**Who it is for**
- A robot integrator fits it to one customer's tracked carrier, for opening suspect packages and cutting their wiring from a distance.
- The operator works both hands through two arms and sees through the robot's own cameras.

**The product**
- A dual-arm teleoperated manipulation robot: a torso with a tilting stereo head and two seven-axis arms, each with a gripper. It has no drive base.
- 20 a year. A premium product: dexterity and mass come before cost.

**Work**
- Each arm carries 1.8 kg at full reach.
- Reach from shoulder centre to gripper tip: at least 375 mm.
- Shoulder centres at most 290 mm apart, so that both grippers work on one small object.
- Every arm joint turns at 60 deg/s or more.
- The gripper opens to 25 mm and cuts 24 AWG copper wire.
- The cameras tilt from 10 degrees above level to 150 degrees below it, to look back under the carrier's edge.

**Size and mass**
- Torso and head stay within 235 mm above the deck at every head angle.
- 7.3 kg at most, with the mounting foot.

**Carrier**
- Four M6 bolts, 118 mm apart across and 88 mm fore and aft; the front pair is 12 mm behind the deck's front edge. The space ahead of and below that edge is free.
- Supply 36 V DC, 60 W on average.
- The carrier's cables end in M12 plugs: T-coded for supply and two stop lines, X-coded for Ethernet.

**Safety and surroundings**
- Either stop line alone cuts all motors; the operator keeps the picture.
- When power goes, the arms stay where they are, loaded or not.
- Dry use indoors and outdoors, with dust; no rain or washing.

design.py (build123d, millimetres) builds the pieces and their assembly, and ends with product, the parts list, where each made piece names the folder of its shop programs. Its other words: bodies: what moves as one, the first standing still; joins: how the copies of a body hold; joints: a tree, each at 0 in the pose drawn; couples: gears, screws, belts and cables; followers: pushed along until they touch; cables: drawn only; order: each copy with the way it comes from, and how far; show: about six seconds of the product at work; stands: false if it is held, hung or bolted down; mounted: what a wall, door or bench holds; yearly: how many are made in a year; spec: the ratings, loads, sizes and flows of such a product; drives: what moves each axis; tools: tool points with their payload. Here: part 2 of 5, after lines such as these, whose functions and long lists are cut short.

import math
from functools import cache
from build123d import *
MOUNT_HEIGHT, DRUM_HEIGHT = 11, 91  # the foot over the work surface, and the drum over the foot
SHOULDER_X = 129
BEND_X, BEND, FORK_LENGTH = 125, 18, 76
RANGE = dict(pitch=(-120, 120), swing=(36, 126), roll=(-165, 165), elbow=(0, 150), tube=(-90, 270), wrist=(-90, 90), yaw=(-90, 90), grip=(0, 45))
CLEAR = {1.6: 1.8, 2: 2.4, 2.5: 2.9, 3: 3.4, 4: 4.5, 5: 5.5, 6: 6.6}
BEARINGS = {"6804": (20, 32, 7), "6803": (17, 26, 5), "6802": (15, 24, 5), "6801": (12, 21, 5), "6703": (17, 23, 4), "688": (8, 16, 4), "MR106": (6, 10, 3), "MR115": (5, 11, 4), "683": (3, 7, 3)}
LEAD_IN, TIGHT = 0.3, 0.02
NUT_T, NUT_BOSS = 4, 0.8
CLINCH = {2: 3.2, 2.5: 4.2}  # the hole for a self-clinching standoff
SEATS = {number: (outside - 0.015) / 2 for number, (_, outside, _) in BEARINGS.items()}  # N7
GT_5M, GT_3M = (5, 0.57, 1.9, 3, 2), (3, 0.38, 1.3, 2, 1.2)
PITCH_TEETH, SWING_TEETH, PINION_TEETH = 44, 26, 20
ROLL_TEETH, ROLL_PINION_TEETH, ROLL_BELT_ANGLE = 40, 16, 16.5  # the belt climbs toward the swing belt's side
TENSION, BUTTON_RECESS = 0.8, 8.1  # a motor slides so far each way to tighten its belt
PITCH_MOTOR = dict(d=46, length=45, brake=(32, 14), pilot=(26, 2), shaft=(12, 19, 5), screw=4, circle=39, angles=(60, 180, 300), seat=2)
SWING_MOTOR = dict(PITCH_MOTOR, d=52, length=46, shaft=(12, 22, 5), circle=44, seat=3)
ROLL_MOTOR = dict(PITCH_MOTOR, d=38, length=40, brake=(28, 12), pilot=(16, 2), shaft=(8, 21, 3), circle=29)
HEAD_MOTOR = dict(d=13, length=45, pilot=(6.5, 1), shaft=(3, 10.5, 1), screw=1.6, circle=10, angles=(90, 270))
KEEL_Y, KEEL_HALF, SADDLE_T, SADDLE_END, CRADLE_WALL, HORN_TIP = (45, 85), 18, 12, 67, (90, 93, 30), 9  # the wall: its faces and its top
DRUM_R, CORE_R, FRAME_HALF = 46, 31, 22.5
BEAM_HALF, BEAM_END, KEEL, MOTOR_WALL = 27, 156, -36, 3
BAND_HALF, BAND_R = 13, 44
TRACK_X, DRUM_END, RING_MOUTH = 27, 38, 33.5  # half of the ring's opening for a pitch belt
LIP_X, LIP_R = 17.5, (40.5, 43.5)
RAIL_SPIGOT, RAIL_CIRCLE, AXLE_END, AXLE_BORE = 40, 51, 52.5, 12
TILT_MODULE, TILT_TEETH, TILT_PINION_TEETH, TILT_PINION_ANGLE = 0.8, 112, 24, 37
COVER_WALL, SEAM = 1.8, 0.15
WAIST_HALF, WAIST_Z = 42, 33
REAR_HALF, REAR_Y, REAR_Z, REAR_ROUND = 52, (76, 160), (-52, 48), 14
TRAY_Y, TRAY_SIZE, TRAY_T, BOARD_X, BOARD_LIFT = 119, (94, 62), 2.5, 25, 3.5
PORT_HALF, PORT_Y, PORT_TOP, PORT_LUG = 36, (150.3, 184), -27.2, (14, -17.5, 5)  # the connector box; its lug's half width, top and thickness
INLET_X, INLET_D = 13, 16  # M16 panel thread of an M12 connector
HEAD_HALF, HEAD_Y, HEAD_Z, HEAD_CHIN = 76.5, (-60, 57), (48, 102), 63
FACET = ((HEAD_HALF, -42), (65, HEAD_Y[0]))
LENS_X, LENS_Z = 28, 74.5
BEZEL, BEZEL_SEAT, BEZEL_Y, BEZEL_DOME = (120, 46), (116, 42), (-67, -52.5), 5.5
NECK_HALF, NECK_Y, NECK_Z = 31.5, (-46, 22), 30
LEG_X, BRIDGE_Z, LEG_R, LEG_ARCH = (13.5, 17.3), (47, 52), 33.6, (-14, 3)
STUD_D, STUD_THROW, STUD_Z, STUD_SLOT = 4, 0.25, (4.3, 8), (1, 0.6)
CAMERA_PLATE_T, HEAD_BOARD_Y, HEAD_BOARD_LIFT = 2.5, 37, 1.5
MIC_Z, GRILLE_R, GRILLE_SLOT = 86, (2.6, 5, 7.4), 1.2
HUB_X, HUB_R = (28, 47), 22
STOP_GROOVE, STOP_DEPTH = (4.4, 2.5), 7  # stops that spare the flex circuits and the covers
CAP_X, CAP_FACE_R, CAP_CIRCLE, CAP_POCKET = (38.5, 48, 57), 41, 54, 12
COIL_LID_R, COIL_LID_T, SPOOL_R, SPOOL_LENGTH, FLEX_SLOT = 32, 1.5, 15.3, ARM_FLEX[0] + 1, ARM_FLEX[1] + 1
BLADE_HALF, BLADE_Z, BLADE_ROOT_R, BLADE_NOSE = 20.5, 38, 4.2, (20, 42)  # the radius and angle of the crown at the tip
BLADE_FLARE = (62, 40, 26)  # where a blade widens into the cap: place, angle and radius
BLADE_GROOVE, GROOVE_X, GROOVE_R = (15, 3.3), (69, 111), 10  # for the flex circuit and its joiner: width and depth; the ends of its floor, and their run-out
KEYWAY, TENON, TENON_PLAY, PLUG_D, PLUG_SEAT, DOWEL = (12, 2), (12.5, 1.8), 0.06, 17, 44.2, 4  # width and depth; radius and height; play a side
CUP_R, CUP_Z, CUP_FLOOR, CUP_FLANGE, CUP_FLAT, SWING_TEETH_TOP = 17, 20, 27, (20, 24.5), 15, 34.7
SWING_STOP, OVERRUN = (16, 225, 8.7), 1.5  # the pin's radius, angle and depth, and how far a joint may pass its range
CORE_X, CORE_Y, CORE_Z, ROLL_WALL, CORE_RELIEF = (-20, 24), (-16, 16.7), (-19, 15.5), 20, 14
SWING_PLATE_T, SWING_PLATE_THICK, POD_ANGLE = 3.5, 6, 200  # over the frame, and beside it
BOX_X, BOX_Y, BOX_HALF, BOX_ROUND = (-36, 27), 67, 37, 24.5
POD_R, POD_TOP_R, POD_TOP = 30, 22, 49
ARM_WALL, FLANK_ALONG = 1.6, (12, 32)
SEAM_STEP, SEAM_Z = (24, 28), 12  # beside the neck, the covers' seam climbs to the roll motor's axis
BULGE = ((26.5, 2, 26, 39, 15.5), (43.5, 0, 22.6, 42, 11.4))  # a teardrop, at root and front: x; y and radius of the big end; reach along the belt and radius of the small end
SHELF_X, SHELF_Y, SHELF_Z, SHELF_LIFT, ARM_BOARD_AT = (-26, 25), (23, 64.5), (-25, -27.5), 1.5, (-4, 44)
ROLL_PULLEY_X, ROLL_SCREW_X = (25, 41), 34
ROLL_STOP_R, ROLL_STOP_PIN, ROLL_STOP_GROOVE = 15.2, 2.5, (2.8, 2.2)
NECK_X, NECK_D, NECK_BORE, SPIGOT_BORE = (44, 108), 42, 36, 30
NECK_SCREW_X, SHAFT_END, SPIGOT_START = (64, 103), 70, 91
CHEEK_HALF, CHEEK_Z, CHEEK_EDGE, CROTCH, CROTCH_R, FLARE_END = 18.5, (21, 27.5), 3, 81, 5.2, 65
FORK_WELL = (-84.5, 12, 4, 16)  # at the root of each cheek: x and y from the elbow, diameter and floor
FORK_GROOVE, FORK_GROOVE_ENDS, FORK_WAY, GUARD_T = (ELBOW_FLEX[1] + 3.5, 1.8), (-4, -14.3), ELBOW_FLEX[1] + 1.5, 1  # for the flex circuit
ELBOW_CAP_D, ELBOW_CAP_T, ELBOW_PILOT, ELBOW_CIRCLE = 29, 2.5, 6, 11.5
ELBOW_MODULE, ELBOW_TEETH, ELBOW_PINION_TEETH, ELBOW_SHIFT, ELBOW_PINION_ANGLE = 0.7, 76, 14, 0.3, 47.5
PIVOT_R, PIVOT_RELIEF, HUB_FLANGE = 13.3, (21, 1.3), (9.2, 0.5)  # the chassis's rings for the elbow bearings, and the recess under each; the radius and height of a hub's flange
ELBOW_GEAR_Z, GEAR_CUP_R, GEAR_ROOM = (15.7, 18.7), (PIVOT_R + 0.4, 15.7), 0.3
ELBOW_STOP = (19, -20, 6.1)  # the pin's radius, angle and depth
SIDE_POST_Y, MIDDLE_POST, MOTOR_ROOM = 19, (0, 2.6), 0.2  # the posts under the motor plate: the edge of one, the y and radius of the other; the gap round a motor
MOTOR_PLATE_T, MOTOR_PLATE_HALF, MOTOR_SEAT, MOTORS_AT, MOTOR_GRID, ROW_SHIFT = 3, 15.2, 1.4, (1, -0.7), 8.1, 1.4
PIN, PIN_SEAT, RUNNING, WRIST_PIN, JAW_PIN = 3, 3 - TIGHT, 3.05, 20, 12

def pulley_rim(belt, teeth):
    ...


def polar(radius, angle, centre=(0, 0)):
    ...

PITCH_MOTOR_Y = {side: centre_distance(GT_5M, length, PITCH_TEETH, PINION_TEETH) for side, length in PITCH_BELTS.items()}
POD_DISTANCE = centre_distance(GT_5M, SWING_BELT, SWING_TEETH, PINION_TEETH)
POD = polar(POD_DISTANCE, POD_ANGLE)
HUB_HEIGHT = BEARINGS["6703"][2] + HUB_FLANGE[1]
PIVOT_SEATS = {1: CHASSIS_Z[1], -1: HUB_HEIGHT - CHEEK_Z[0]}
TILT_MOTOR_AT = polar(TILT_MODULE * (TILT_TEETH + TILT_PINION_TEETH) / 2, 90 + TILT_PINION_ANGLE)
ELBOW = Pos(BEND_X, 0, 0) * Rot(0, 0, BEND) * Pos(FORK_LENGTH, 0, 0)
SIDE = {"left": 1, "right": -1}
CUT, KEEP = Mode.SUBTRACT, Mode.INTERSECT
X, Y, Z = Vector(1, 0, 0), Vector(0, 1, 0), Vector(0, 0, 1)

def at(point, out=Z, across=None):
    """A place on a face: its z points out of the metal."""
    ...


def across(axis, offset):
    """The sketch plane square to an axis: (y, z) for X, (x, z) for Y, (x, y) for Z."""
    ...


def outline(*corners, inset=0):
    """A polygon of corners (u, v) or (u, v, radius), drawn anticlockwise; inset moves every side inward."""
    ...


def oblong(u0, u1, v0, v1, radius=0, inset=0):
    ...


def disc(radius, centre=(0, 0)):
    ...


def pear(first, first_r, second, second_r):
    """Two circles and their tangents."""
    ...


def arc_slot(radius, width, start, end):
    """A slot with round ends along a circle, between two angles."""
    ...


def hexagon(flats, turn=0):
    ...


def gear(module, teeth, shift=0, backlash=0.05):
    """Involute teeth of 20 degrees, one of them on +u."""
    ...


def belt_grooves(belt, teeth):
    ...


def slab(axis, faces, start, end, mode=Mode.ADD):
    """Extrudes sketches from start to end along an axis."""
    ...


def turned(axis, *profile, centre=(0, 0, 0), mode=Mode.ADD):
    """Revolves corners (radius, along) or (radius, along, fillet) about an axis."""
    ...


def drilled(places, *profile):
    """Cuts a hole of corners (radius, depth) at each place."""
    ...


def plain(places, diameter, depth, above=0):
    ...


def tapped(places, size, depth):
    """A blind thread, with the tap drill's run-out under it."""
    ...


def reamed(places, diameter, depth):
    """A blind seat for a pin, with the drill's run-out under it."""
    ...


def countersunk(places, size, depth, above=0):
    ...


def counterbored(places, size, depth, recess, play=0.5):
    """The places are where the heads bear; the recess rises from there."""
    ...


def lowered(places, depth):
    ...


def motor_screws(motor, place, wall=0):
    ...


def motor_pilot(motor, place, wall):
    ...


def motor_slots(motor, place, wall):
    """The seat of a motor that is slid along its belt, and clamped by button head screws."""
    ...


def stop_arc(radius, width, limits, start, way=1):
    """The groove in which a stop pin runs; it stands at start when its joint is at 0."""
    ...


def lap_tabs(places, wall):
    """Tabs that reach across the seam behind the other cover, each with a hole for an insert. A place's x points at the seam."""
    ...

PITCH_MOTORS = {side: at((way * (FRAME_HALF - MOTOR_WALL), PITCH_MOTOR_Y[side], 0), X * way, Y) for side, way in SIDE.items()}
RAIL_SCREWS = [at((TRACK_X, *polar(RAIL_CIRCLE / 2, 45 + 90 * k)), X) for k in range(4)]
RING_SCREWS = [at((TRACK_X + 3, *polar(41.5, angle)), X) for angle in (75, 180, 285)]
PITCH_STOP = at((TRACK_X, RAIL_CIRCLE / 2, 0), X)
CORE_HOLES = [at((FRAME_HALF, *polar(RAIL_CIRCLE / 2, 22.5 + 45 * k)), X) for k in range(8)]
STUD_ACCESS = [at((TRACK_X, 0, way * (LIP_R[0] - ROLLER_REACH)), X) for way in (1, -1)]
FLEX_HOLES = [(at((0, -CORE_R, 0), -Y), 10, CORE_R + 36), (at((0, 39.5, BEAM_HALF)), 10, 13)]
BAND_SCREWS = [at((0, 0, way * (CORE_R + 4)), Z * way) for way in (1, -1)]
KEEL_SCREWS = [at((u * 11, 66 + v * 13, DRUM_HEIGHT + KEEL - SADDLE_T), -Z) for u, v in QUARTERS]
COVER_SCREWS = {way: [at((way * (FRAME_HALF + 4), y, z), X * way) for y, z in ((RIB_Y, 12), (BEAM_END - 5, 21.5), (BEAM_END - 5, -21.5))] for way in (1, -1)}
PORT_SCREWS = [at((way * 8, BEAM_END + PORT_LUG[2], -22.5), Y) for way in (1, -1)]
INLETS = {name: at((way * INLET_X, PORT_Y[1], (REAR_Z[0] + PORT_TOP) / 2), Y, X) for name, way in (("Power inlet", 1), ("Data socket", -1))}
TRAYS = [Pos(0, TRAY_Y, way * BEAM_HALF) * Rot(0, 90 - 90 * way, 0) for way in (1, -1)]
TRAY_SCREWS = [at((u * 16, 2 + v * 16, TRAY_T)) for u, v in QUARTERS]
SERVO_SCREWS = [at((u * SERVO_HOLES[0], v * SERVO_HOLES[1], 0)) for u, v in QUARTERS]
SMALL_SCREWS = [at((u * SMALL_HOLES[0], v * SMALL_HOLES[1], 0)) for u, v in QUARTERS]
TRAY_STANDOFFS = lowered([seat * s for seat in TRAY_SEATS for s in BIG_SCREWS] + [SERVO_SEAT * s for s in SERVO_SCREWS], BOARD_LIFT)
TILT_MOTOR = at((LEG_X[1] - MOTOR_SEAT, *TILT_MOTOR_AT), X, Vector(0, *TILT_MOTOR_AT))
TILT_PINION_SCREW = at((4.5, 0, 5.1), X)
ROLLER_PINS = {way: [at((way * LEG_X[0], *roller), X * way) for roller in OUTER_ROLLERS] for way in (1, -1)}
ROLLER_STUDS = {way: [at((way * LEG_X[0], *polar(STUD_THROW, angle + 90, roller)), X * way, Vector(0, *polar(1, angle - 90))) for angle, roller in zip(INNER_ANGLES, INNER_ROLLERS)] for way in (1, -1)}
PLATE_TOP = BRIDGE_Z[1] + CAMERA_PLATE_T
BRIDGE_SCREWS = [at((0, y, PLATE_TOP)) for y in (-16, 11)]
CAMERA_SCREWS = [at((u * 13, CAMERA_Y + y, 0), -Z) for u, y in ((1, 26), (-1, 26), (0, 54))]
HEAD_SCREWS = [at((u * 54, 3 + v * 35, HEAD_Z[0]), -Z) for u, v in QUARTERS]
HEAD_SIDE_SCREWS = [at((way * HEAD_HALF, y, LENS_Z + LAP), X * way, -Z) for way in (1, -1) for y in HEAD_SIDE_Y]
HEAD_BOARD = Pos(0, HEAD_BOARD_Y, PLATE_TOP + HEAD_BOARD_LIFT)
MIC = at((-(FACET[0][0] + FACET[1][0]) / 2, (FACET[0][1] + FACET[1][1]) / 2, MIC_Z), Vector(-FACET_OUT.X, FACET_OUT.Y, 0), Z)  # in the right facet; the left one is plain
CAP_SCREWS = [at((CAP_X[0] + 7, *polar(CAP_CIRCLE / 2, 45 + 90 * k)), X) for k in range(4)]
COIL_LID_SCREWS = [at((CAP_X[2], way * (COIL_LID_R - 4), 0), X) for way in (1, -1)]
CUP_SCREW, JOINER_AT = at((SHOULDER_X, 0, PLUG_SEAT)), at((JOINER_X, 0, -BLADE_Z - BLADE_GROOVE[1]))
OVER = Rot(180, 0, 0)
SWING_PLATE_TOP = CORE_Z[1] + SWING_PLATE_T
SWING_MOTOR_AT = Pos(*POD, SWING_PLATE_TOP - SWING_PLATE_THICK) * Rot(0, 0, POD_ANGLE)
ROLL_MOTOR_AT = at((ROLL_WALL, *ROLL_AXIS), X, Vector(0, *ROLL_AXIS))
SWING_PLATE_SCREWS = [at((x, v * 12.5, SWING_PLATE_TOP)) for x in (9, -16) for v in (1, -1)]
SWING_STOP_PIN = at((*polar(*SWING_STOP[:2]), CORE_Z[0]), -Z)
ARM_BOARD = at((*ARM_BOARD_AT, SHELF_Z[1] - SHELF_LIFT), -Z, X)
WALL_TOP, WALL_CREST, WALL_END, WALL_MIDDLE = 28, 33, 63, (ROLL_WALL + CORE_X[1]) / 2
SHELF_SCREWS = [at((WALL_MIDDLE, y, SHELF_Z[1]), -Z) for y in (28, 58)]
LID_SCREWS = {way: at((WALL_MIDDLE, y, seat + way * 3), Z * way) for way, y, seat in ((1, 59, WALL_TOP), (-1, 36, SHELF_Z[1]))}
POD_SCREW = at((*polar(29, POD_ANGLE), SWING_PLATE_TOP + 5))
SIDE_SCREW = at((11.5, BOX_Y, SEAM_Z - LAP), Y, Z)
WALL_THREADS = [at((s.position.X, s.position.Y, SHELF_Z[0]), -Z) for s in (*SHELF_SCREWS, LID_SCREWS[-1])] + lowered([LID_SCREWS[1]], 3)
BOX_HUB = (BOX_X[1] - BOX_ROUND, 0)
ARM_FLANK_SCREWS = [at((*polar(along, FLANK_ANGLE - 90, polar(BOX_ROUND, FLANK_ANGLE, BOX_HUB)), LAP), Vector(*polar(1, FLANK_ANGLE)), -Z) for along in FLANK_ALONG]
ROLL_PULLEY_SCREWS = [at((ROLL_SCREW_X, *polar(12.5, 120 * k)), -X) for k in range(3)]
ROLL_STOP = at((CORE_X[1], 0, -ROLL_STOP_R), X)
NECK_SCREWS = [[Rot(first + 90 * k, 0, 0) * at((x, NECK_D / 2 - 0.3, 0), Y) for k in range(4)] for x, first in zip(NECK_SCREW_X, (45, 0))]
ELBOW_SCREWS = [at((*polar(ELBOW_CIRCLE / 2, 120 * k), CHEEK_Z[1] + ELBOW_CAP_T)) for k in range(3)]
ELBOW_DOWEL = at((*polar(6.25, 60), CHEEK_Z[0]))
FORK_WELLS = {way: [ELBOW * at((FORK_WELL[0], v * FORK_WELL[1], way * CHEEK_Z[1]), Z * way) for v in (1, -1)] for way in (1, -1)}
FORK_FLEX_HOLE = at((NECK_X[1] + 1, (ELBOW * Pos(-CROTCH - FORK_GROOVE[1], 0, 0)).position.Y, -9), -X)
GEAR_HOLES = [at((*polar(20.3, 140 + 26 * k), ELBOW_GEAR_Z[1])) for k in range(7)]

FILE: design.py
# ---------------------------------------------------------------- torso
def make_torso_frame():
    """The drum's core and the beam behind it, which holds the two shoulder pitch motors."""
    pocket = PITCH_MOTOR["d"] / 2 + 0.5
    with BuildPart() as frame:
        profile = outline((0, -BEAM_HALF), (KEEL_Y[0] - 1, -BEAM_HALF, 6.5), (KEEL_Y[0] - 1, KEEL, 1), (KEEL_Y[1] + 1, KEEL, 1), (KEEL_Y[1] + 1, -BEAM_HALF),
                          (BEAM_END, -BEAM_HALF, 2), (BEAM_END, BEAM_HALF, 2), (0, BEAM_HALF))
        slab("X", [profile], -FRAME_HALF, FRAME_HALF)
        slab("X", disc(CORE_R), -FRAME_HALF, FRAME_HALF)
        fillet([e for e in frame.edges().filter_by(Axis.X) if 5 < e.center().Y < CORE_R], 6.5)
        slab("X", disc(RAIL_SPIGOT / 2 - 0.02), -FRAME_HALF - 1, FRAME_HALF + 1)
        slab("X", disc(RAIL_SPIGOT / 2 - 2.5), -FRAME_HALF - 1, FRAME_HALF + 1, CUT)
        for side, way in SIDE.items():
            y, motor = PITCH_MOTOR_Y[side], PITCH_MOTORS[side]
            turned("X", *[(r, way * x) for r, x in ((CORE_R, LIP_X - 1), (DRUM_R + 1, LIP_X - 1), (DRUM_R + 1, TRACK_X), (CORE_R, TRACK_X))], mode=CUT)  # room for the rail's lip
            slab("X", oblong(y - pocket - TENSION, y + pocket + TENSION, -pocket, pocket, 15), way * (FRAME_HALF - MOTOR_WALL), -way * FRAME_HALF, CUT)
            motor_slots(PITCH_MOTOR, motor, MOTOR_WALL)
            reamed([Rot(0, 90 - 90 * way, 0) * s for s in lowered([PITCH_STOP], TRACK_X - FRAME_HALF)], DOWEL + TIGHT, 5)
            tapped([Rot(0, 90 - 90 * way, 0) * s for s in lowered(RAIL_SCREWS, TRACK_X - FRAME_HALF)], 4, 9)
            tapped(lowered(COVER_SCREWS[way], 4), 3, 7)
        slab("X", oblong(34, 45, -20, 20, 5.4), -FRAME_HALF, FRAME_HALF, CUT)
        for place, diameter, depth in FLEX_HOLES:
            plain([place], diameter, depth)
        tapped(lowered(BAND_SCREWS, 4), 3, 7)
        tapped([Pos(0, 0, -DRUM_HEIGHT) * s for s in lowered(KEEL_SCREWS, SADDLE_T)], 5, 9.5)
        tapped([tray * s for tray in TRAYS for s in lowered(TRAY_SCREWS, TRAY_T)], 3, 5)
        tapped(lowered(PORT_SCREWS, PORT_LUG[2]), 3, 8)
        plain(CORE_HOLES, 8, 2 * FRAME_HALF)
    return frame.part


def make_head_rail():
    """One end of the drum: a lip for the head's rollers, the toothed tilt band, and the hollow shoulder axle."""
    bore, seat = AXLE_BORE / 2, BEARINGS["6804"][0] / 2
    with BuildPart() as rail:
        slab("X", gear(TILT_MODULE, TILT_TEETH), FRAME_HALF, TRACK_X)
        turned("X", (LIP_R[0], LIP_X), (LIP_R[1], LIP_X), (LIP_R[1], FRAME_HALF), (LIP_R[0], FRAME_HALF))
        turned("X", (0, TRACK_X), (seat + 1.5, TRACK_X), (seat + 1.5, HUB_X[0]), (seat, HUB_X[0]), (seat, HUB_X[1] - 2), (seat - 0.8, HUB_X[1] - 2), (seat - 0.8, HUB_X[1]),
               (seat, HUB_X[1]), (seat, AXLE_END - 0.7), (seat - 0.7, AXLE_END), (0, AXLE_END))  # M20x1 beyond the relief
        slab("X", disc(RAIL_SPIGOT / 2), FRAME_HALF, FRAME_HALF + 1.2, CUT)
        slab("X", disc(bore), FRAME_HALF, AXLE_END, CUT)
        countersunk(RAIL_SCREWS, 4, TRACK_X - FRAME_HALF)
        plain([PITCH_STOP], DOWEL - TIGHT, TRACK_X - FRAME_HALF)
        plain(STUD_ACCESS, 5, TRACK_X - FRAME_HALF)  # a driver passes here to set the inner rollers
        tapped(lowered(RING_SCREWS, 3), 2, 4)
    return rail.part


def make_drum_cover():
    """The band between the two tracks, open at the back for the beam."""
    with BuildPart() as band:
        turned("X", (BAND_R, -BAND_HALF), (DRUM_R, -BAND_HALF, 0.6), (DRUM_R, BAND_HALF, 0.6), (BAND_R, BAND_HALF))
        slab("X", oblong(0, DRUM_R, -BEAM_HALF - 3, BEAM_HALF + 3), -BAND_HALF, BAND_HALF, CUT)
        for way in (1, -1):
            slab("Z", disc(5), way * CORE_R, way * (BAND_R + 1))
        counterbored(BAND_SCREWS, 3, 4, DRUM_R - CORE_R, 0.9)
    return band.part


def make_drum_ring():
    """Round a pitch pulley, and open at the back for its belt."""
    with BuildPart() as ring:
        turned("X", (BAND_R, TRACK_X + 0.5), (DRUM_R, TRACK_X + 0.5, 0.6), (DRUM_R, DRUM_END, 0.6), (BAND_R, DRUM_END))
        slab("X", oblong(0, DRUM_R, -RING_MOUTH, RING_MOUTH), TRACK_X, DRUM_END, CUT)
        for screw in RING_SCREWS:
            tab = disc(3.6, (screw.position.Y, screw.position.Z))
            slab("X", (tab & disc(LIP_R[1])).faces(), TRACK_X, TRACK_X + 0.5)
            slab("X", tab, TRACK_X + 0.5, screw.position.X + 2)
        counterbored(RING_SCREWS, 2, 3, DRUM_END, 0.5)
    return ring.part


@cache
def rear_body(inset):
    """Half of the rear torso: the waist over the belts and the box for the boards."""
    with BuildPart() as body:
        slab("X", oblong(*REAR_Y, *REAR_Z, REAR_ROUND, inset), 0, REAR_HALF - inset)
        fillet(body.faces().sort_by(Axis.X)[-1].edges(), 5 - inset)
        slab("X", outline((20, -WAIST_Z - 3), (40, -WAIST_Z, 20), (REAR_Y[0] + 20, -WAIST_Z), (REAR_Y[0] + 20, WAIST_Z), (40, WAIST_Z, 20), (20, WAIST_Z + 3), inset=inset), 0, WAIST_HALF - inset)
    return body.part


def make_left_torso_cover():
    with BuildPart() as cover:
        add(rear_body(0))
        slab("X", disc(DRUM_R + 0.8), 0, REAR_HALF, CUT)
        add(rear_body(COVER_WALL), mode=CUT)
        slab("X", [disc(4.2, (s.position.Y, s.position.Z)) for s in COVER_SCREWS[1]], FRAME_HALF, REAR_HALF - 1)
        counterbored(COVER_SCREWS[1], 3, 4, REAR_HALF, 0.7)
        slab("Z", oblong(-FRAME_HALF, FRAME_HALF + 0.6, KEEL_Y[0] - 8, KEEL_Y[1] + 2), REAR_Z[0] - 1, -BEAM_HALF, CUT)  # for the keel and the foot's saddle
        for half, top in ((PORT_HALF, PORT_TOP), PORT_LUG[:2]):
            slab("Y", oblong(-half, half, REAR_Z[0], top, inset=-2 * SEAM), PORT_Y[0] - 2 * SEAM, PORT_Y[1], CUT)  # round the connector box
        plain([at((REAR_HALF, PITCH_MOTOR_Y["right"], 0), X)], 44, 0.6)
        slab("Z", oblong(-1, SEAM, 0, REAR_Y[1] + 1), REAR_Z[0] - 1, REAR_Z[1] + 1, CUT)
    return cover.part


def make_right_torso_cover():
    with BuildPart() as cover:
        mirror(make_left_torso_cover(), Plane.YZ)
    return cover.part


def make_connector_box():
    """Screwed to the frame behind the lower tray, so that its wires are plugged in before the covers go on, and its roof parts them from the belts.
    Floor and roof keep the connectors' nuts from turning."""
    (front, back), (half, top, thickness) = PORT_Y, PORT_LUG
    with BuildPart() as box:
        slab("Y", oblong(-PORT_HALF, PORT_HALF, REAR_Z[0], PORT_TOP), front, back)
        fillet(box.faces().sort_by(Axis.Y)[-1].edges(), 1.2)
        slab("Y", oblong(-half, half, PORT_TOP - 1, top), BEAM_END, BEAM_END + thickness)
        slab("Y", oblong(-PORT_HALF, PORT_HALF, REAR_Z[0], PORT_TOP, inset=COVER_WALL), front, back - COVER_WALL, CUT)
        plain(INLETS.values(), INLET_D + 0.4, COVER_WALL)
        countersunk(PORT_SCREWS, 3, thickness)
    return box.part


def make_board_tray():
    """Carries two boards, and takes their heat to the frame."""
    with BuildPart() as tray:
        slab("Z", oblong(-TRAY_SIZE[0] / 2, TRAY_SIZE[0] / 2, -TRAY_SIZE[1] / 2, TRAY_SIZE[1] / 2, 4), 0, TRAY_T)
        plain(TRAY_SCREWS, CLEAR[3], TRAY_T)
        plain(TRAY_STANDOFFS, CLINCH[2.5], TRAY_T)
    return tray.part

# ---------------------------------------------------------------- head
def make_head_carriage():
    """A bridge on two legs; four rollers on each leg grip a rail's lip. One leg carries the tilt motor, and the flex circuits rise in an arch of the other."""
    wall, (under, top) = LEG_X[1] - LEG_X[0], BRIDGE_Z
    heel = [(-24, 22), (12, 28), (19, under - 4, 2), (19, top)]
    with BuildPart() as carriage:
        leg = outline(*heel, (-19, top), (-39.5, 34.5), (-37.5, 28.3, 2.5)) - disc(HEAD_MOTOR["d"] / 2 + 2, TILT_MOTOR_AT) - oblong(*LEG_ARCH, 0, under, 4.2)
        slab("X", (leg - disc(LEG_R)).faces(), -LEG_X[1], -LEG_X[0])
        slab("X", (outline(*heel, (-42, top, 3), (-42, 30.4, 3)) - disc(LEG_R)).faces(), *LEG_X)
        slab("X", (leg & oblong(-42, 19, *BRIDGE_Z)).faces(), -LEG_X[0], LEG_X[0])
        for way in (1, -1):
            plain(lowered(ROLLER_PINS[way], -wall), PIN_SEAT, wall)
            plain(lowered(ROLLER_STUDS[way], -wall), STUD_D + TIGHT, wall)
        plain([TILT_MOTOR], HEAD_MOTOR["d"] + 2 * MOTOR_ROOM, wall - MOTOR_SEAT)
        motor_pilot(HEAD_MOTOR, TILT_MOTOR, MOTOR_SEAT)
        plain(motor_screws(HEAD_MOTOR, TILT_MOTOR, MOTOR_SEAT), CLEAR[1.6], MOTOR_SEAT)
        plain(lowered(BRIDGE_SCREWS, CAMERA_PLATE_T), 3, top - under)
    return carriage.part


def make_roller_stud():
    """Eccentric: it is turned by its slot until its roller bears on the lip, and retaining compound then sets round it."""
    (shoulder, end), (slot, depth) = STUD_Z, STUD_SLOT
    with BuildPart() as stud:
        turned("Z", (0, 0), (STUD_D / 2 - LEAD_IN, 0), (STUD_D / 2, LEAD_IN), (STUD_D / 2, shoulder), (0, shoulder))
        slab("Z", disc(PIN / 2, (STUD_THROW, 0)), shoulder, end)
        slab("Z", oblong(-STUD_D, STUD_D, -slot / 2, slot / 2), end - depth, end, CUT)
    return stud.part


def make_tilt_pinion():
    """Along the motor's shaft, from the motor's face."""
    face = TILT_MOTOR.position.X
    with BuildPart() as pinion:
        slab("Z", gear(TILT_MODULE, TILT_PINION_TEETH), FRAME_HALF - face, TRACK_X - face)
        slab("Z", disc(4.5), MOTOR_SEAT + HEAD_MOTOR["screw"] + 0.3, FRAME_HALF - face)
        slab("Z", disc(PIN / 2), 0, TRACK_X, CUT)
        plain([TILT_PINION_SCREW], 2, 4.5)
    return pinion.part


def make_camera_plate():
    with BuildPart() as plate:
        slab("Z", oblong(-59, 59, -38, 53, 4), BRIDGE_Z[1], PLATE_TOP)
        slab("Z", [oblong(way * 19, way * 32, -44, -22, 2) for way in (1, -1)], BRIDGE_Z[1], PLATE_TOP, CUT)  # for the tilt pinion and the motor's lead
        slab("Z", [oblong(way * 28, way * 48, 24, 47, 3) for way in (1, -1)] + [oblong(-14, 14, 20.5, 47, 3)], BRIDGE_Z[1], PLATE_TOP, CUT)
        countersunk([Pos(way * LENS_X, 0, BRIDGE_Z[1]) * s for way in (1, -1) for s in CAMERA_SCREWS], 2.5, CAMERA_PLATE_T)
        plain(BRIDGE_SCREWS, CLEAR[3], CAMERA_PLATE_T)
        plain(HEAD_SCREWS, CLEAR[3], PLATE_TOP - HEAD_Z[0])
        plain([HEAD_BOARD * s for s in SMALL_SCREWS], CLINCH[2], HEAD_BOARD_LIFT + CAMERA_PLATE_T)
    return plate.part


@cache
def head_body(inset):
    (side, knee), (brow, front), back = *FACET, HEAD_Y[1]
    with BuildPart() as body:
        face = outline((-HEAD_CHIN, HEAD_Z[0], 7), (HEAD_CHIN, HEAD_Z[0], 7), (side, 68, 14), (side, HEAD_Z[1], 7), (-side, HEAD_Z[1], 7), (-side, 68, 14), inset=inset)
        slab("Y", face, front - 1, back + 1)
        plan = outline((-brow, front, 5), (brow, front, 5), (side, knee, 4), (side, back, 9), (-side, back, 9), (-side, knee, 4), inset=inset)
        slab("Z", plan, 0, HEAD_Z[1] + 1, KEEP)
        flank = outline((front, HEAD_Z[0], 3), (back, HEAD_Z[0], 6), (back, HEAD_Z[1], 4), (front, HEAD_Z[1], 4.5), inset=inset)
        slab("X", flank, -side - 1, side + 1, KEEP)
    return body.part


def stadium(size, inset=0):
    (width, height), z = size, LENS_Z
    return pear((height / 2 - width / 2, z), height / 2 - inset, (width / 2 - height / 2, z), height / 2 - inset)


def make_head_upper_shell():
    with BuildPart() as shell:
        add(head_body(0))
        add(head_body(COVER_WALL), mode=CUT)
        slab("Z", oblong(-80, 80, -70, 70), 0, LENS_Z + SEAM, CUT)
        slab("Z", [disc(4, (s.position.X, s.position.Y)) for s in HEAD_SCREWS], PLATE_TOP, HEAD_Z[1] - 1)
        plain(lowered(HEAD_SCREWS, PLATE_TOP - HEAD_Z[0]), 4, 7)  # for heat-set inserts
        add(MIC * Solid.make_cylinder(6.4, 4.5, Plane.XY.offset(-5.5)))
        plain(lowered([MIC], COVER_WALL), 10, 5)
        grille = [disc(GRILLE_SLOT / 2)] + [arc_slot(r, GRILLE_SLOT, middle - 55, middle + 55) for r in GRILLE_R for middle in (0, 180)]
        add([MIC * Pos(0, 0, 1) * Solid.extrude(slot, -Z * (COVER_WALL + 1.1)) for slot in grille], mode=CUT)
        countersunk(HEAD_SIDE_SCREWS, 2, COVER_WALL)
        slab("Y", stadium(BEZEL_SEAT), HEAD_Y[0] - 1, BEZEL_Y[1], CUT)
    return shell.part


def make_head_lower_shell():
    """With the neck, a skirt over the carriage."""
    with BuildPart() as shell:
        add(head_body(0))
        slab("Z", oblong(-NECK_HALF, NECK_HALF, *NECK_Y, 2.5), NECK_Z, HEAD_Z[0] + 1)
        add(head_body(COVER_WALL), mode=CUT)
        slab("Z", oblong(-NECK_HALF, NECK_HALF, *NECK_Y, 2.5, 1.5), NECK_Z, LENS_Z, CUT)
        slab("X", disc(DRUM_R + 0.8), -NECK_HALF, NECK_HALF, CUT)
        slab("Z", oblong(-80, 80, -70, 70), LENS_Z - SEAM, HEAD_Z[1] + 1, CUT)
        slab("Z", [disc(4.5, (s.position.X, s.position.Y)) for s in HEAD_SCREWS], HEAD_Z[0] + 1, BRIDGE_Z[1])
        countersunk(HEAD_SCREWS, 3, BRIDGE_Z[1] - HEAD_Z[0])
        lap_tabs(HEAD_SIDE_SCREWS, COVER_WALL)
        slab("Y", stadium(BEZEL_SEAT), HEAD_Y[0] - 1, BEZEL_Y[1], CUT)
    return shell.part


def make_lens_bezel():
    """Domed across its height and round both ends, and held by its groove between the two shells."""
    (crown, back), (width, height), seat = BEZEL_Y, BEZEL, HEAD_Y[0] - 0.2
    r, reach, rim = height / 2, (width - height) / 2, crown + BEZEL_DOME
    with BuildPart() as bezel:
        dome = Edge.make_tangent_arc((crown, LENS_Z), Y, (rim, LENS_Z + r))
        corners = [(rim, LENS_Z + r), (seat, LENS_Z + r), (seat, LENS_Z), (crown, LENS_Z)]
        half = Face(Wire([dome, *[Edge.make_line(a, b) for a, b in zip(corners, corners[1:])]]))
        slab("X", (half + half.mirror(Plane.XZ.offset(-LENS_Z))).faces(), -reach, reach)
        for way in (1, -1):
            revolve(across("X", way * reach) * half, Axis((way * reach, 0, LENS_Z), Y * way), 180)
        slab("Y", stadium(BEZEL_SEAT, 0.2), seat, back)
        slab("Y", stadium(BEZEL_SEAT, -1), HEAD_Y[0] + COVER_WALL + 0.2, HEAD_Y[0] + COVER_WALL + 1.7)
        wells = [at((way * LENS_X, back, LENS_Z), Y) for way in (1, -1)]
        drilled(wells, (17.1, 0), (17.1, 1.7), (15.5, 1.7), (15.5, 3.5), (17.2, 3.5), (17.2, 6), (19, 6), (20.4, back - crown))
    return bezel.part


# ---------------------------------------------------------------- shoulder
def pitch_stop_groove():
    return stop_arc(RAIL_CIRCLE / 2, STOP_GROOVE[0], RANGE["pitch"], 180)


def make_pitch_pulley():
    """Runs on the axle in two bearings, and carries the end cap."""
    (start, end), width, rim = HUB_X, BEARINGS["6804"][2], pulley_rim(GT_5M, PITCH_TEETH)
    seat, web = SEATS["6804"], 14.5
    with BuildPart() as pulley:
        turned("X", (seat + LEAD_IN, start), (rim, start), (rim, DRUM_END), (rim - 3, DRUM_END), (rim - 3, CAP_X[0]), (HUB_R - 0.02, CAP_X[0]), (HUB_R - 0.02, end - 0.5), (HUB_R - 0.52, end),
               (seat + LEAD_IN, end), (seat, end - LEAD_IN), (seat, end - width), (web, end - width), (web, start + width), (seat, start + width), (seat, start + LEAD_IN))
        slab("X", belt_grooves(GT_5M, PITCH_TEETH), start, DRUM_END, CUT)
        plain(lowered(CAP_SCREWS, 7), 4, CAP_X[0] - start)
        slab("X", pitch_stop_groove(), start, start + STOP_GROOVE[1], CUT)
    return pulley.part


def bearing_nut(size):
    """With a fine thread; its boss bears on the inner ring alone. It takes up the pair's end play, and is locked with compound."""
    with BuildPart() as nut:
        slab("Z", disc(size / 2 + 1.4), 0, NUT_BOSS)
        slab("Z", hexagon(size + 4), NUT_BOSS, NUT_T)
        plain([at((0, 0, NUT_T))], size, NUT_T)
    return nut.part


def make_axle_nut():
    return bearing_nut(BEARINGS["6804"][0])


def make_shaft_nut():
    return bearing_nut(BEARINGS["6803"][0])


def cap_pockets():
    """On each side, a room between the screws and a slot that runs on round them."""
    return [shape for way in (1, -1) for shape in (oblong(way * 25, way * 38, -12, 12, 4.5), arc_slot(37.8, 9.4, 90 - 90 * way - 56, 90 - 90 * way + 56))]


def flex_slot():
    """From the coil's room out to the groove in the blade on the pivot cup's side."""
    return oblong(-FLEX_SLOT / 2, FLEX_SLOT / 2, -BLADE_Z - BLADE_GROOVE[1], 5 - HUB_R, 3.1)


def yoke_blank():
    """As turned: the cap's rim runs on as the crown of both blades."""
    (inner, _, face), (nose, angle), end = CAP_X, BLADE_NOSE, SHOULDER_X + BLADE_HALF + 0.5
    seat, corner = face - COIL_LID_T, SHOULDER_X + PLUG_D / 2 + 0.2 + nose * math.tan(math.radians(angle / 2))
    with BuildPart() as blank:
        turned("X", (HUB_R, seat), (HUB_R, inner + 0.5), (HUB_R + 0.5, inner), (DRUM_R - 0.6, inner), (DRUM_R, inner + 0.6), (DRUM_R, corner, nose),
               (DRUM_R - (end - corner) * math.tan(math.radians(angle)), end), (COIL_LID_R, end), (COIL_LID_R, seat))
    return blank.part


def blade_plan():
    (bend, angle, radius), root, tip = BLADE_FLARE, CAP_X[1] - 4, SHOULDER_X + BLADE_HALF
    side = [(root, BLADE_HALF + (bend - root) * math.tan(math.radians(angle)), 0), (bend, BLADE_HALF, radius), (tip, BLADE_HALF, BLADE_HALF)]
    return outline(*[(x, -y, r) for x, y, r in side], *side[::-1])


def yoke_gap():
    return oblong(CAP_X[2], SHOULDER_X + 2 * BLADE_HALF, -BLADE_Z, BLADE_Z, BLADE_ROOT_R)


def groove_line(start, end, depth, way):
    """The centres of a groove's run-outs, in the blade on that side."""
    return [(along, way * (BLADE_Z + depth - GROOVE_R)) for along in (start, end)]


def keyway_line(way):
    """Open at the blade's rear edge."""
    return groove_line(-BLADE_HALF - GROOVE_R, TENON[0], KEYWAY[1], way)


def make_shoulder_yoke():
    """The bevelled end cap and both blades in one piece. The flex circuit is coiled in the cap's bore, and laid into the slot that leads to a blade.
    The upper arm slides in from behind, with the tenons of its pulley and its cup in the blades' keyways."""
    (inner, knee, face), (width, depth), end = CAP_X, BLADE_GROOVE, SHOULDER_X + 2 * BLADE_HALF
    lean = (face - knee) / (DRUM_R - CAP_FACE_R)
    with BuildPart() as waste:
        turned("X", (DRUM_R + 1, knee - lean), (DRUM_R + 1, end), (0, end), (0, face), (CAP_FACE_R, face))
        slab("Z", blade_plan(), -DRUM_R - 2, DRUM_R + 2, CUT)
    blank = yoke_blank()
    with BuildPart() as yoke:
        add(blank)
        add(waste.part, mode=CUT)
        slab("Y", yoke_gap(), -DRUM_R, DRUM_R, CUT)
        slab("X", cap_pockets(), inner, inner + CAP_POCKET, CUT)
        slab("X", flex_slot(), inner, GROOVE_X[0], CUT)
        for way, turn in ((1, Pos()), (-1, OVER)):
            (near, far), (mouth, stop) = groove_line(*GROOVE_X, depth, way), keyway_line(way)
            slab("Y", pear(near, GROOVE_R, far, GROOVE_R), -width / 2, width / 2, CUT)
            slab("X", pear(mouth, GROOVE_R, stop, GROOVE_R), SHOULDER_X - KEYWAY[0] / 2, SHOULDER_X + KEYWAY[0] / 2, CUT)
            plain([turn * CUP_SCREW], PLUG_D, 0, DRUM_R)
            countersunk([turn * CUP_SCREW], 6, PLUG_SEAT - BLADE_Z)
        counterbored(CAP_SCREWS, 4, 7, face - CAP_SCREWS[0].position.X, 1)
        plain(COIL_LID_SCREWS, 2, face - inner - CAP_POCKET)
    return yoke.part


def make_pivot_plug():
    """Lies flush in a blade's crown, over the pivot's screw. It is set in silicone, so that a suction cup pulls it."""
    with BuildPart() as plug:
        slab("Z", disc(PLUG_D / 2 - TIGHT), PLUG_SEAT, DRUM_R + 1)
        slab("X", disc(DRUM_R), -PLUG_D, PLUG_D, KEEP)
    return plug.part


def make_coil_lid():
    """Flush in the cap's end; its tongue closes the slot."""
    with BuildPart() as lid:
        slab("X", [disc(COIL_LID_R - 2 * SEAM), oblong(-FLEX_SLOT / 2, FLEX_SLOT / 2, -BLADE_Z, 0, inset=2 * SEAM)], CAP_X[2] - COIL_LID_T, CAP_X[2])
        countersunk(COIL_LID_SCREWS, 2, COIL_LID_T)
    return lid.part


def make_coil_spool():
    """Over the axle's nut, whose corners it keeps from the coil. The flex circuit leaves the axle through its notch, and is taped to its rim."""
    end = NUT_BOSS + SPOOL_LENGTH
    with BuildPart() as spool:
        slab("Z", disc(SPOOL_R), NUT_BOSS, end)
        slab("Z", hexagon(BEARINGS["6804"][0] + 4.2), NUT_BOSS, end, CUT)
        slab("Z", oblong(-SPOOL_LENGTH / 2, SPOOL_LENGTH / 2, 0, SPOOL_R), AXLE_END - HUB_X[1], end, CUT)
    return spool.part


def pivot_end():
    """The tenon for the blade's keyway, the bearing's seat, and M6 beyond it. The screw's clamp holds 18 N m by friction, so the tenon's play is not felt."""
    seat, width, floor, (r, height), half = SEATS["6802"], BEARINGS["6802"][2], CUP_FLOOR - CUP_Z, TENON, KEYWAY[0] / 2 - TENON_PLAY
    slab("Z", (disc(r) & oblong(-half, half, -2 * r, 2 * r)).faces(), BLADE_Z, BLADE_Z + height)
    drilled([at((0, 0, CUP_Z), -Z)], (seat + LEAD_IN, 0), (seat, LEAD_IN), (seat, width), (10, width), (10, floor), (3, floor), (3, BLADE_Z + height - CUP_Z))


def make_swing_pulley():
    """Keyed and screwed to one blade; the upper arm's motor pulls itself round it."""
    top = SWING_TEETH_TOP
    with BuildPart() as pulley:
        slab("Z", disc(pulley_rim(GT_5M, SWING_TEETH)), CUP_Z, top)
        slab("Z", belt_grooves(GT_5M, SWING_TEETH), CUP_Z, top, CUT)
        slab("Z", disc(CUP_R), top, BLADE_Z)
        pivot_end()
    return pulley.part


def swing_stop_groove():
    return stop_arc(SWING_STOP[0], STOP_GROOVE[0], RANGE["swing"], -SWING_STOP[1], -1)


def make_pivot_cup():
    """Keyed and screwed to the other blade. The flex circuit comes down its flat, and the frame's stop pin runs in its flange."""
    flange, top = CUP_FLANGE
    with BuildPart() as cup:
        turned("Z", (0, CUP_Z), (flange, CUP_Z), (flange, top), (CUP_R, top), (CUP_R, BLADE_Z), (0, BLADE_Z))
        slab("Z", oblong(-flange, -CUP_FLAT, -CUP_R, CUP_R), top + 1.5, BLADE_Z, CUT)
        pivot_end()
        slab("Z", swing_stop_groove(), CUP_Z, CUP_Z + STOP_GROOVE[1], CUT)
    return cup.part


def make_trunnion():
    """Pressed into the upper arm's frame, and on the belt's side into the motor's plate as well; z = 0 is the collar's seat."""
    r = BEARINGS["6802"][0] / 2
    with BuildPart() as pin:
        turned("Z", (5, -8), (r - LEAD_IN, -8), (r + 0.02, -7.4), (r + 0.02, 0), (r + 1.25, 0), (r + 1.25, 1), (r, 1), (r, 6), (r - LEAD_IN, 6.5), (5, 6.5))
    return pin.part


# ---------------------------------------------------------------- upper arm
def make_upper_arm_frame():
    """A block round the roll bearings, and a wall for the roll motor."""
    (back, front), width = CORE_X, BEARINGS["6803"][2]
    seat, length = SEATS["6803"], front - back
    with BuildPart() as frame:
        slab("X", oblong(*CORE_Y, *CORE_Z, 1), back, ROLL_WALL)
        wall = outline((CORE_Y[0], CORE_Z[0], 1), (16, CORE_Z[0], 6), (22, SHELF_Z[0], 3), (WALL_END, SHELF_Z[0], 1), (WALL_END, WALL_TOP, 1), (53, WALL_TOP, 5.2),
                       (48, WALL_CREST, 4), (30, WALL_CREST, 4), (12, CORE_Z[1], 6), (CORE_Y[0], CORE_Z[1], 1))
        slab("X", wall, ROLL_WALL, front)
        slab("X", [outline((-20, way * 7), (-7, way * 20), (-20, way * 20)) for way in (1, -1)], CORE_RELIEF, front, CUT)
        drilled([at((front, 0, 0), X)], (seat + LEAD_IN, 0), (seat, LEAD_IN), (seat, width), (10.5, width), (10.5, length - width), (seat, length - width), (seat, length - LEAD_IN), (seat + LEAD_IN, length))
        slab("Z", disc(BEARINGS["6802"][0] / 2), *CORE_Z, CUT)
        motor_slots(ROLL_MOTOR, ROLL_MOTOR_AT, front - ROLL_WALL)
        reamed([ROLL_STOP], ROLL_STOP_PIN - TIGHT, STOP_DEPTH)
        reamed([SWING_STOP_PIN], DOWEL - TIGHT, SWING_STOP[2])
        tapped(lowered(SWING_PLATE_SCREWS, SWING_PLATE_T), 3, 6)
        tapped(WALL_THREADS, 2, 5.5)
    return frame.part


def swing_plate_step():
    x, y = CORE_X[0] - 0.3, CORE_Y[0] - 4
    return outline((x, y, 3.2), (30, y), (30, 30), (x, 30))


def make_swing_motor_plate():
    """Thick from the motor to the frame, against the belt's pull."""
    under, end = SWING_PLATE_TOP - SWING_PLATE_THICK, POD_DISTANCE + 17
    with BuildPart() as plate:
        slab("Z", Rot(0, 0, POD_ANGLE) * outline((-19.5, -19.5, 19.5), (end, -25, 5.5), (end, 25, 5.5), (-19.5, 19.5, 19.5)), under, SWING_PLATE_TOP)
        slab("Z", swing_plate_step(), under, CORE_Z[1], CUT)
        plain([at((0, 0, SWING_PLATE_TOP))], BEARINGS["6802"][0], SWING_PLATE_T)
        motor_slots(SWING_MOTOR, SWING_MOTOR_AT, SWING_PLATE_THICK)
        countersunk(SWING_PLATE_SCREWS, 3, SWING_PLATE_T)
        plain(lowered([POD_SCREW], 5), 3, SWING_PLATE_THICK)
    return plate.part


def make_board_shelf():
    """Carries the upper arm's board, and takes its heat to the frame."""
    thickness = SHELF_Z[0] - SHELF_Z[1]
    with BuildPart() as shelf:
        slab("Z", oblong(*SHELF_X, *SHELF_Y, 3.5), *SHELF_Z)
        plain([ARM_BOARD * s for s in lowered(SERVO_SCREWS, SHELF_LIFT)], CLINCH[2.5], thickness)
        countersunk(SHELF_SCREWS, 2, thickness)
        plain(lowered([LID_SCREWS[-1]], 3), CLEAR[2], thickness)
    return shelf.part


@cache
def upper_arm_body(inset):
    """The box over the roll motor, the pod over the swing motor, and the bulge over the roll belt."""
    (back, front), half = BOX_X, BOX_HALF - inset
    with BuildPart() as body:
        slab("Z", pear(BOX_HUB, BOX_ROUND - inset, POD, POD_R - inset), -half, half)
        slab("Z", outline((back, -5), (BOX_HUB[0], -5), (front, 0), (front, BOX_Y, 3), (back + 11.5, BOX_Y, 6), (back, BOX_Y - 10, 6), inset=inset), -half, half)
        fillet([e for e in body.edges().filter_by(Axis.Z) if abs(e.center().X - back - inset) < 0.1 and e.center().Y < 30], 8 + inset)
        fillet(body.edges().group_by(Axis.Z)[0] + body.edges().group_by(Axis.Z)[-1], 2.4 - inset)
        rim, crown = POD_R - 0.5 - 1.15 * inset, POD_TOP_R - 0.55 * inset
        turned("Z", (0, inset - POD_TOP), (crown, inset - POD_TOP, 4 - inset), (rim, -BOX_HALF + 1), (rim, BOX_HALF - 1), (crown, POD_TOP - inset, 4 - inset), (0, POD_TOP - inset), centre=(*POD, 0))
        sections = [across("X", x - inset) * pear((y, 0), big - inset, polar(reach, ROLL_BELT_ANGLE), small - inset) for x, y, big, reach, small in BULGE]
        extrude(sections[0], BULGE[0][0] - BOX_HUB[0] - 1 - inset, dir=-X)
        loft(sections)
        if not inset:
            fillet(body.faces().sort_by(Axis.X)[-1].edges(), 1.5)
    return body.part


def upper_arm_cover(way):
    other = [(80, SEAM_Z), (SEAM_STEP[1], SEAM_Z), (SEAM_STEP[0], 0), (-60, 0), (-60, -way * 60), (80, -way * 60)]
    with BuildPart() as cover:
        add(upper_arm_body(0))
        add(upper_arm_body(ARM_WALL), mode=CUT)
        slab("X", outline(*other[::way], inset=-SEAM), -100, 50, CUT)
        slab("Z", disc(CUP_R + 0.6), way * CUP_Z, way * BLADE_Z, CUT)
        slab("X", disc(16.2), BOX_X[1], NECK_X[0], CUT)
        lid = LID_SCREWS[way]
        slab("Z", disc(3.6, (lid.position.X, lid.position.Y)), lid.position.Z - way * 3, way * (BOX_HALF - 1))
        counterbored([lid], 2, 3, BOX_HALF - abs(lid.position.Z), 0.7)
        if way > 0:
            slab("Z", disc(4.4, (POD_SCREW.position.X, POD_SCREW.position.Y)), SWING_PLATE_TOP, BOX_HALF - 1)
            counterbored([POD_SCREW], 3, 5, POD_TOP, 0.7)
            countersunk(ARM_FLANK_SCREWS, 2, ARM_WALL)
            lap_tabs([SIDE_SCREW], ARM_WALL)
        else:
            countersunk([SIDE_SCREW], 2, ARM_WALL)
            lap_tabs(ARM_FLANK_SCREWS, ARM_WALL)
    return cover.part


def make_upper_arm_belt_cover():
    return upper_arm_cover(1)


def make_upper_arm_motor_cover():
    return upper_arm_cover(-1)


def roll_stop_groove():
    return stop_arc(ROLL_STOP_R, ROLL_STOP_GROOVE[0], RANGE["roll"], 270)


def make_roll_pulley():
    (start, end), rim = ROLL_PULLEY_X, pulley_rim(GT_3M, ROLL_TEETH)
    bore = BEARINGS["6803"][0] / 2 + 0.02
    with BuildPart() as pulley:
        turned("X", (bore, CORE_X[1]), (9.5, CORE_X[1]), (9.5, start), (rim, start), (rim, end), (bore + 0.5, end), (bore, end - 0.5))
        slab("X", belt_grooves(GT_3M, ROLL_TEETH), start, end, CUT)
        counterbored(ROLL_PULLEY_SCREWS, 3, end - ROLL_SCREW_X, ROLL_SCREW_X - start, 0.4)
        slab("X", roll_stop_groove(), start, start + ROLL_STOP_GROOVE[1], CUT)
    return pulley.part

# ---------------------------------------------------------------- elbow link
def make_roll_shaft():
    """Hollow, with M17x1 at its tail and a spigot for the neck."""
    r, tail, face, spigot = BEARINGS["6803"][0] / 2, CORE_X[0], ROLL_PULLEY_X[1], NECK_BORE / 2 - 0.02
    with BuildPart() as shaft:
        turned("X", (5, tail - 5), (r - 0.7, tail - 5), (r, tail - 4.3), (r, tail), (r - 0.8, tail), (r - 0.8, tail + 1.5), (r, tail + 1.5), (r, face), (15.5, face), (15.5, NECK_X[0]), (spigot, NECK_X[0]),
               (spigot, SHAFT_END - 0.5), (spigot - 0.5, SHAFT_END), (SPIGOT_BORE / 2, SHAFT_END), (SPIGOT_BORE / 2, face + 8), (5, face + 8))
        plain(lowered(ROLL_PULLEY_SCREWS, 7), 3, 8)
        plain(NECK_SCREWS[0], 3, 7)
    return shaft.part


def make_elbow_neck():
    (start, end), outer, inner = NECK_X, NECK_D / 2, NECK_BORE / 2
    with BuildPart() as neck:
        turned("X", (inner + LEAD_IN, start), (outer - LEAD_IN, start), (outer, start + LEAD_IN), (outer, end), (inner + LEAD_IN, end), (inner, end - LEAD_IN), (inner, start + LEAD_IN))
        countersunk(NECK_SCREWS[0] + NECK_SCREWS[1], 3, 4, 0.5)
    return neck.part


def fork_gap(depth=0):
    return oblong(-CROTCH - depth, 30, -CHEEK_Z[0] - depth, CHEEK_Z[0] + depth, CROTCH_R + depth)


def fork_groove_path():
    """Of the flex circuit's groove: down the crotch, and along one cheek to the hub."""
    x, z = CROTCH_R - CROTCH, CROTCH_R - CHEEK_Z[0]
    return [(x, FORK_GROOVE_ENDS[0]), (x, z), (FORK_GROOVE_ENDS[1], z)]


def make_elbow_fork():
    """Flares from the neck into two cheeks, which bend toward the forearm's side."""
    start, half, top = NECK_X[1], CHEEK_HALF, CHEEK_Z[1]
    flare = [(Pos(start, 0, 0), NECK_D / 2, NECK_D / 2, NECK_D / 2 - 0.2), (Pos(start + 8, 0.2, 0) * Rot(0, 0, 4), 20.7, 22.7, 16.5),
             (Pos(start + 17, 1.6, 0) * Rot(0, 0, 12), 19.5, 25.8, 8), (ELBOW * Pos(-FLARE_END, 0, 0), half, top, CHEEK_EDGE)]
    with BuildPart() as fork:
        sections = [place * (Plane.YZ * oblong(-y, y, -z, z, radius)) for place, y, z, radius in flare]
        loft(sections)
        extrude(sections[-1], FLARE_END, dir=Plane(ELBOW).x_dir)
        end = ELBOW * (Plane.YZ * outline((-half, -top, CHEEK_EDGE), (0, -top), (0, top), (-half, top, CHEEK_EDGE)))
        revolve(end, Axis(ELBOW.position, Z), 180)
        extrude(ELBOW * (across("Y", -30) * fork_gap()), 60, dir=Plane(ELBOW).y_dir, mode=CUT)
        (width, depth), path = FORK_GROOVE, fork_groove_path()
        runs = [ELBOW * (across("Y", -width / 2) * pear(a, CROTCH_R + depth, b, CROTCH_R + depth)) for a, b in zip(path, path[1:])]
        extrude(runs, width, dir=Plane(ELBOW).y_dir, mode=CUT)
        spigot = NECK_BORE / 2 - 0.02
        turned("X", (0, SPIGOT_START), (spigot - LEAD_IN, SPIGOT_START), (spigot, SPIGOT_START + LEAD_IN), (spigot, start), (0, start))
        slab("X", disc(SPIGOT_BORE / 2), SPIGOT_START, start + 1, CUT)
        plain([FORK_FLEX_HOLE], FORK_WAY, 14)
        plain(NECK_SCREWS[1], 3, 7)
        plain(FORK_WELLS[1] + FORK_WELLS[-1], FORK_WELL[2], top - FORK_WELL[3])
        plain([ELBOW * at((0, 0, top))], ELBOW_PILOT, 2 * top)
        plain([ELBOW * s for s in lowered(ELBOW_SCREWS, ELBOW_CAP_T)], CLEAR[3], 2 * top)
        plain([ELBOW * ELBOW_DOWEL], PIN + TIGHT, 0, top - CHEEK_Z[0])
    return fork.part


def make_flex_guard():
    """Closes the fork's groove flush, over the flex circuit, and runs on under its coil; it stands on two rails."""
    half, span = FORK_GROOVE[0] / 2 - 0.1, oblong(-2 * CROTCH, FORK_GROOVE_ENDS[1] - 0.5, -2 * CHEEK_Z[0], FORK_GROOVE_ENDS[0])
    with BuildPart() as guard:
        slab("Y", ((fork_gap(FORK_GROOVE[1] - 0.05) - fork_gap()) & span).faces(), -half, half)
        slab("Y", (fork_gap(FORK_GROOVE[1]) - fork_gap(GUARD_T)).faces(), 1.2 - half, half - 1.2, CUT)
    return guard.part


def make_elbow_cap():
    seat, pilot = CHEEK_Z[1], ELBOW_PILOT / 2 - 0.015
    top, tip = seat + ELBOW_CAP_T, CHEEK_Z[0] - 4
    with BuildPart() as cap:
        turned("Z", (0, tip), (pilot - LEAD_IN, tip), (pilot, tip + LEAD_IN), (pilot, seat), (ELBOW_CAP_D / 2, seat), (ELBOW_CAP_D / 2, seat + 0.8), (ELBOW_CAP_D / 2 - 3.5, top, 6), (0, top))
        countersunk(ELBOW_SCREWS, 3, ELBOW_CAP_T)
    return cap.part


def elbow_stop_slot():
    return stop_arc(ELBOW_STOP[0], STOP_GROOVE[0], RANGE["elbow"], ELBOW_STOP[1] - BEND)


def make_elbow_gear():
    """Cupped over the chassis's ring, and clamped between a hub and the cheek. It is case-hardened at its teeth, which run in grease. The chassis's stop pin runs in its slot."""
    (low, high), (inner, outer), web, top = ELBOW_GEAR_Z, GEAR_CUP_R, PIVOT_SEATS[1] + HUB_HEIGHT, CHEEK_Z[0]
    with BuildPart() as wheel:
        slab("Z", gear(ELBOW_MODULE, ELBOW_TEETH, -ELBOW_SHIFT), low, high)
        turned("Z", (0, low), (outer + 1, low), (outer + 1, high), (outer, high, 0.9), (outer, top - LEAD_IN), (outer - LEAD_IN, top), (0, top))
        turned("Z", (0, low), (inner, low), (inner, web, 0.6), (0, web), mode=CUT)
        plain(GEAR_HOLES, 7, high - low)
        slab("Z", elbow_stop_slot(), low, high, CUT)
        plain([at((0, 0, top))], ELBOW_PILOT, top - web)
        plain(lowered(ELBOW_SCREWS, CHEEK_Z[1] + ELBOW_CAP_T - top), CLEAR[3], top - web)
        plain([ELBOW_DOWEL], PIN + TIGHT, top - web)
    return wheel.part


def make_elbow_hub():
    """The journal of an elbow bearing; the cap's screws draw it toward the cheek."""
    r, width, flange = BEARINGS["6703"][0] / 2, BEARINGS["6703"][2], HUB_FLANGE[0]
    with BuildPart() as hub:
        turned("Z", (0, 0), (r - LEAD_IN, 0), (r, LEAD_IN), (r, width), (flange, width), (flange, HUB_HEIGHT), (0, HUB_HEIGHT))
        plain([at((0, 0, HUB_HEIGHT))], ELBOW_PILOT, HUB_HEIGHT)
        plain(lowered(ELBOW_SCREWS, CHEEK_Z[1] + ELBOW_CAP_T - HUB_HEIGHT), 3, HUB_HEIGHT)
    return hub.part
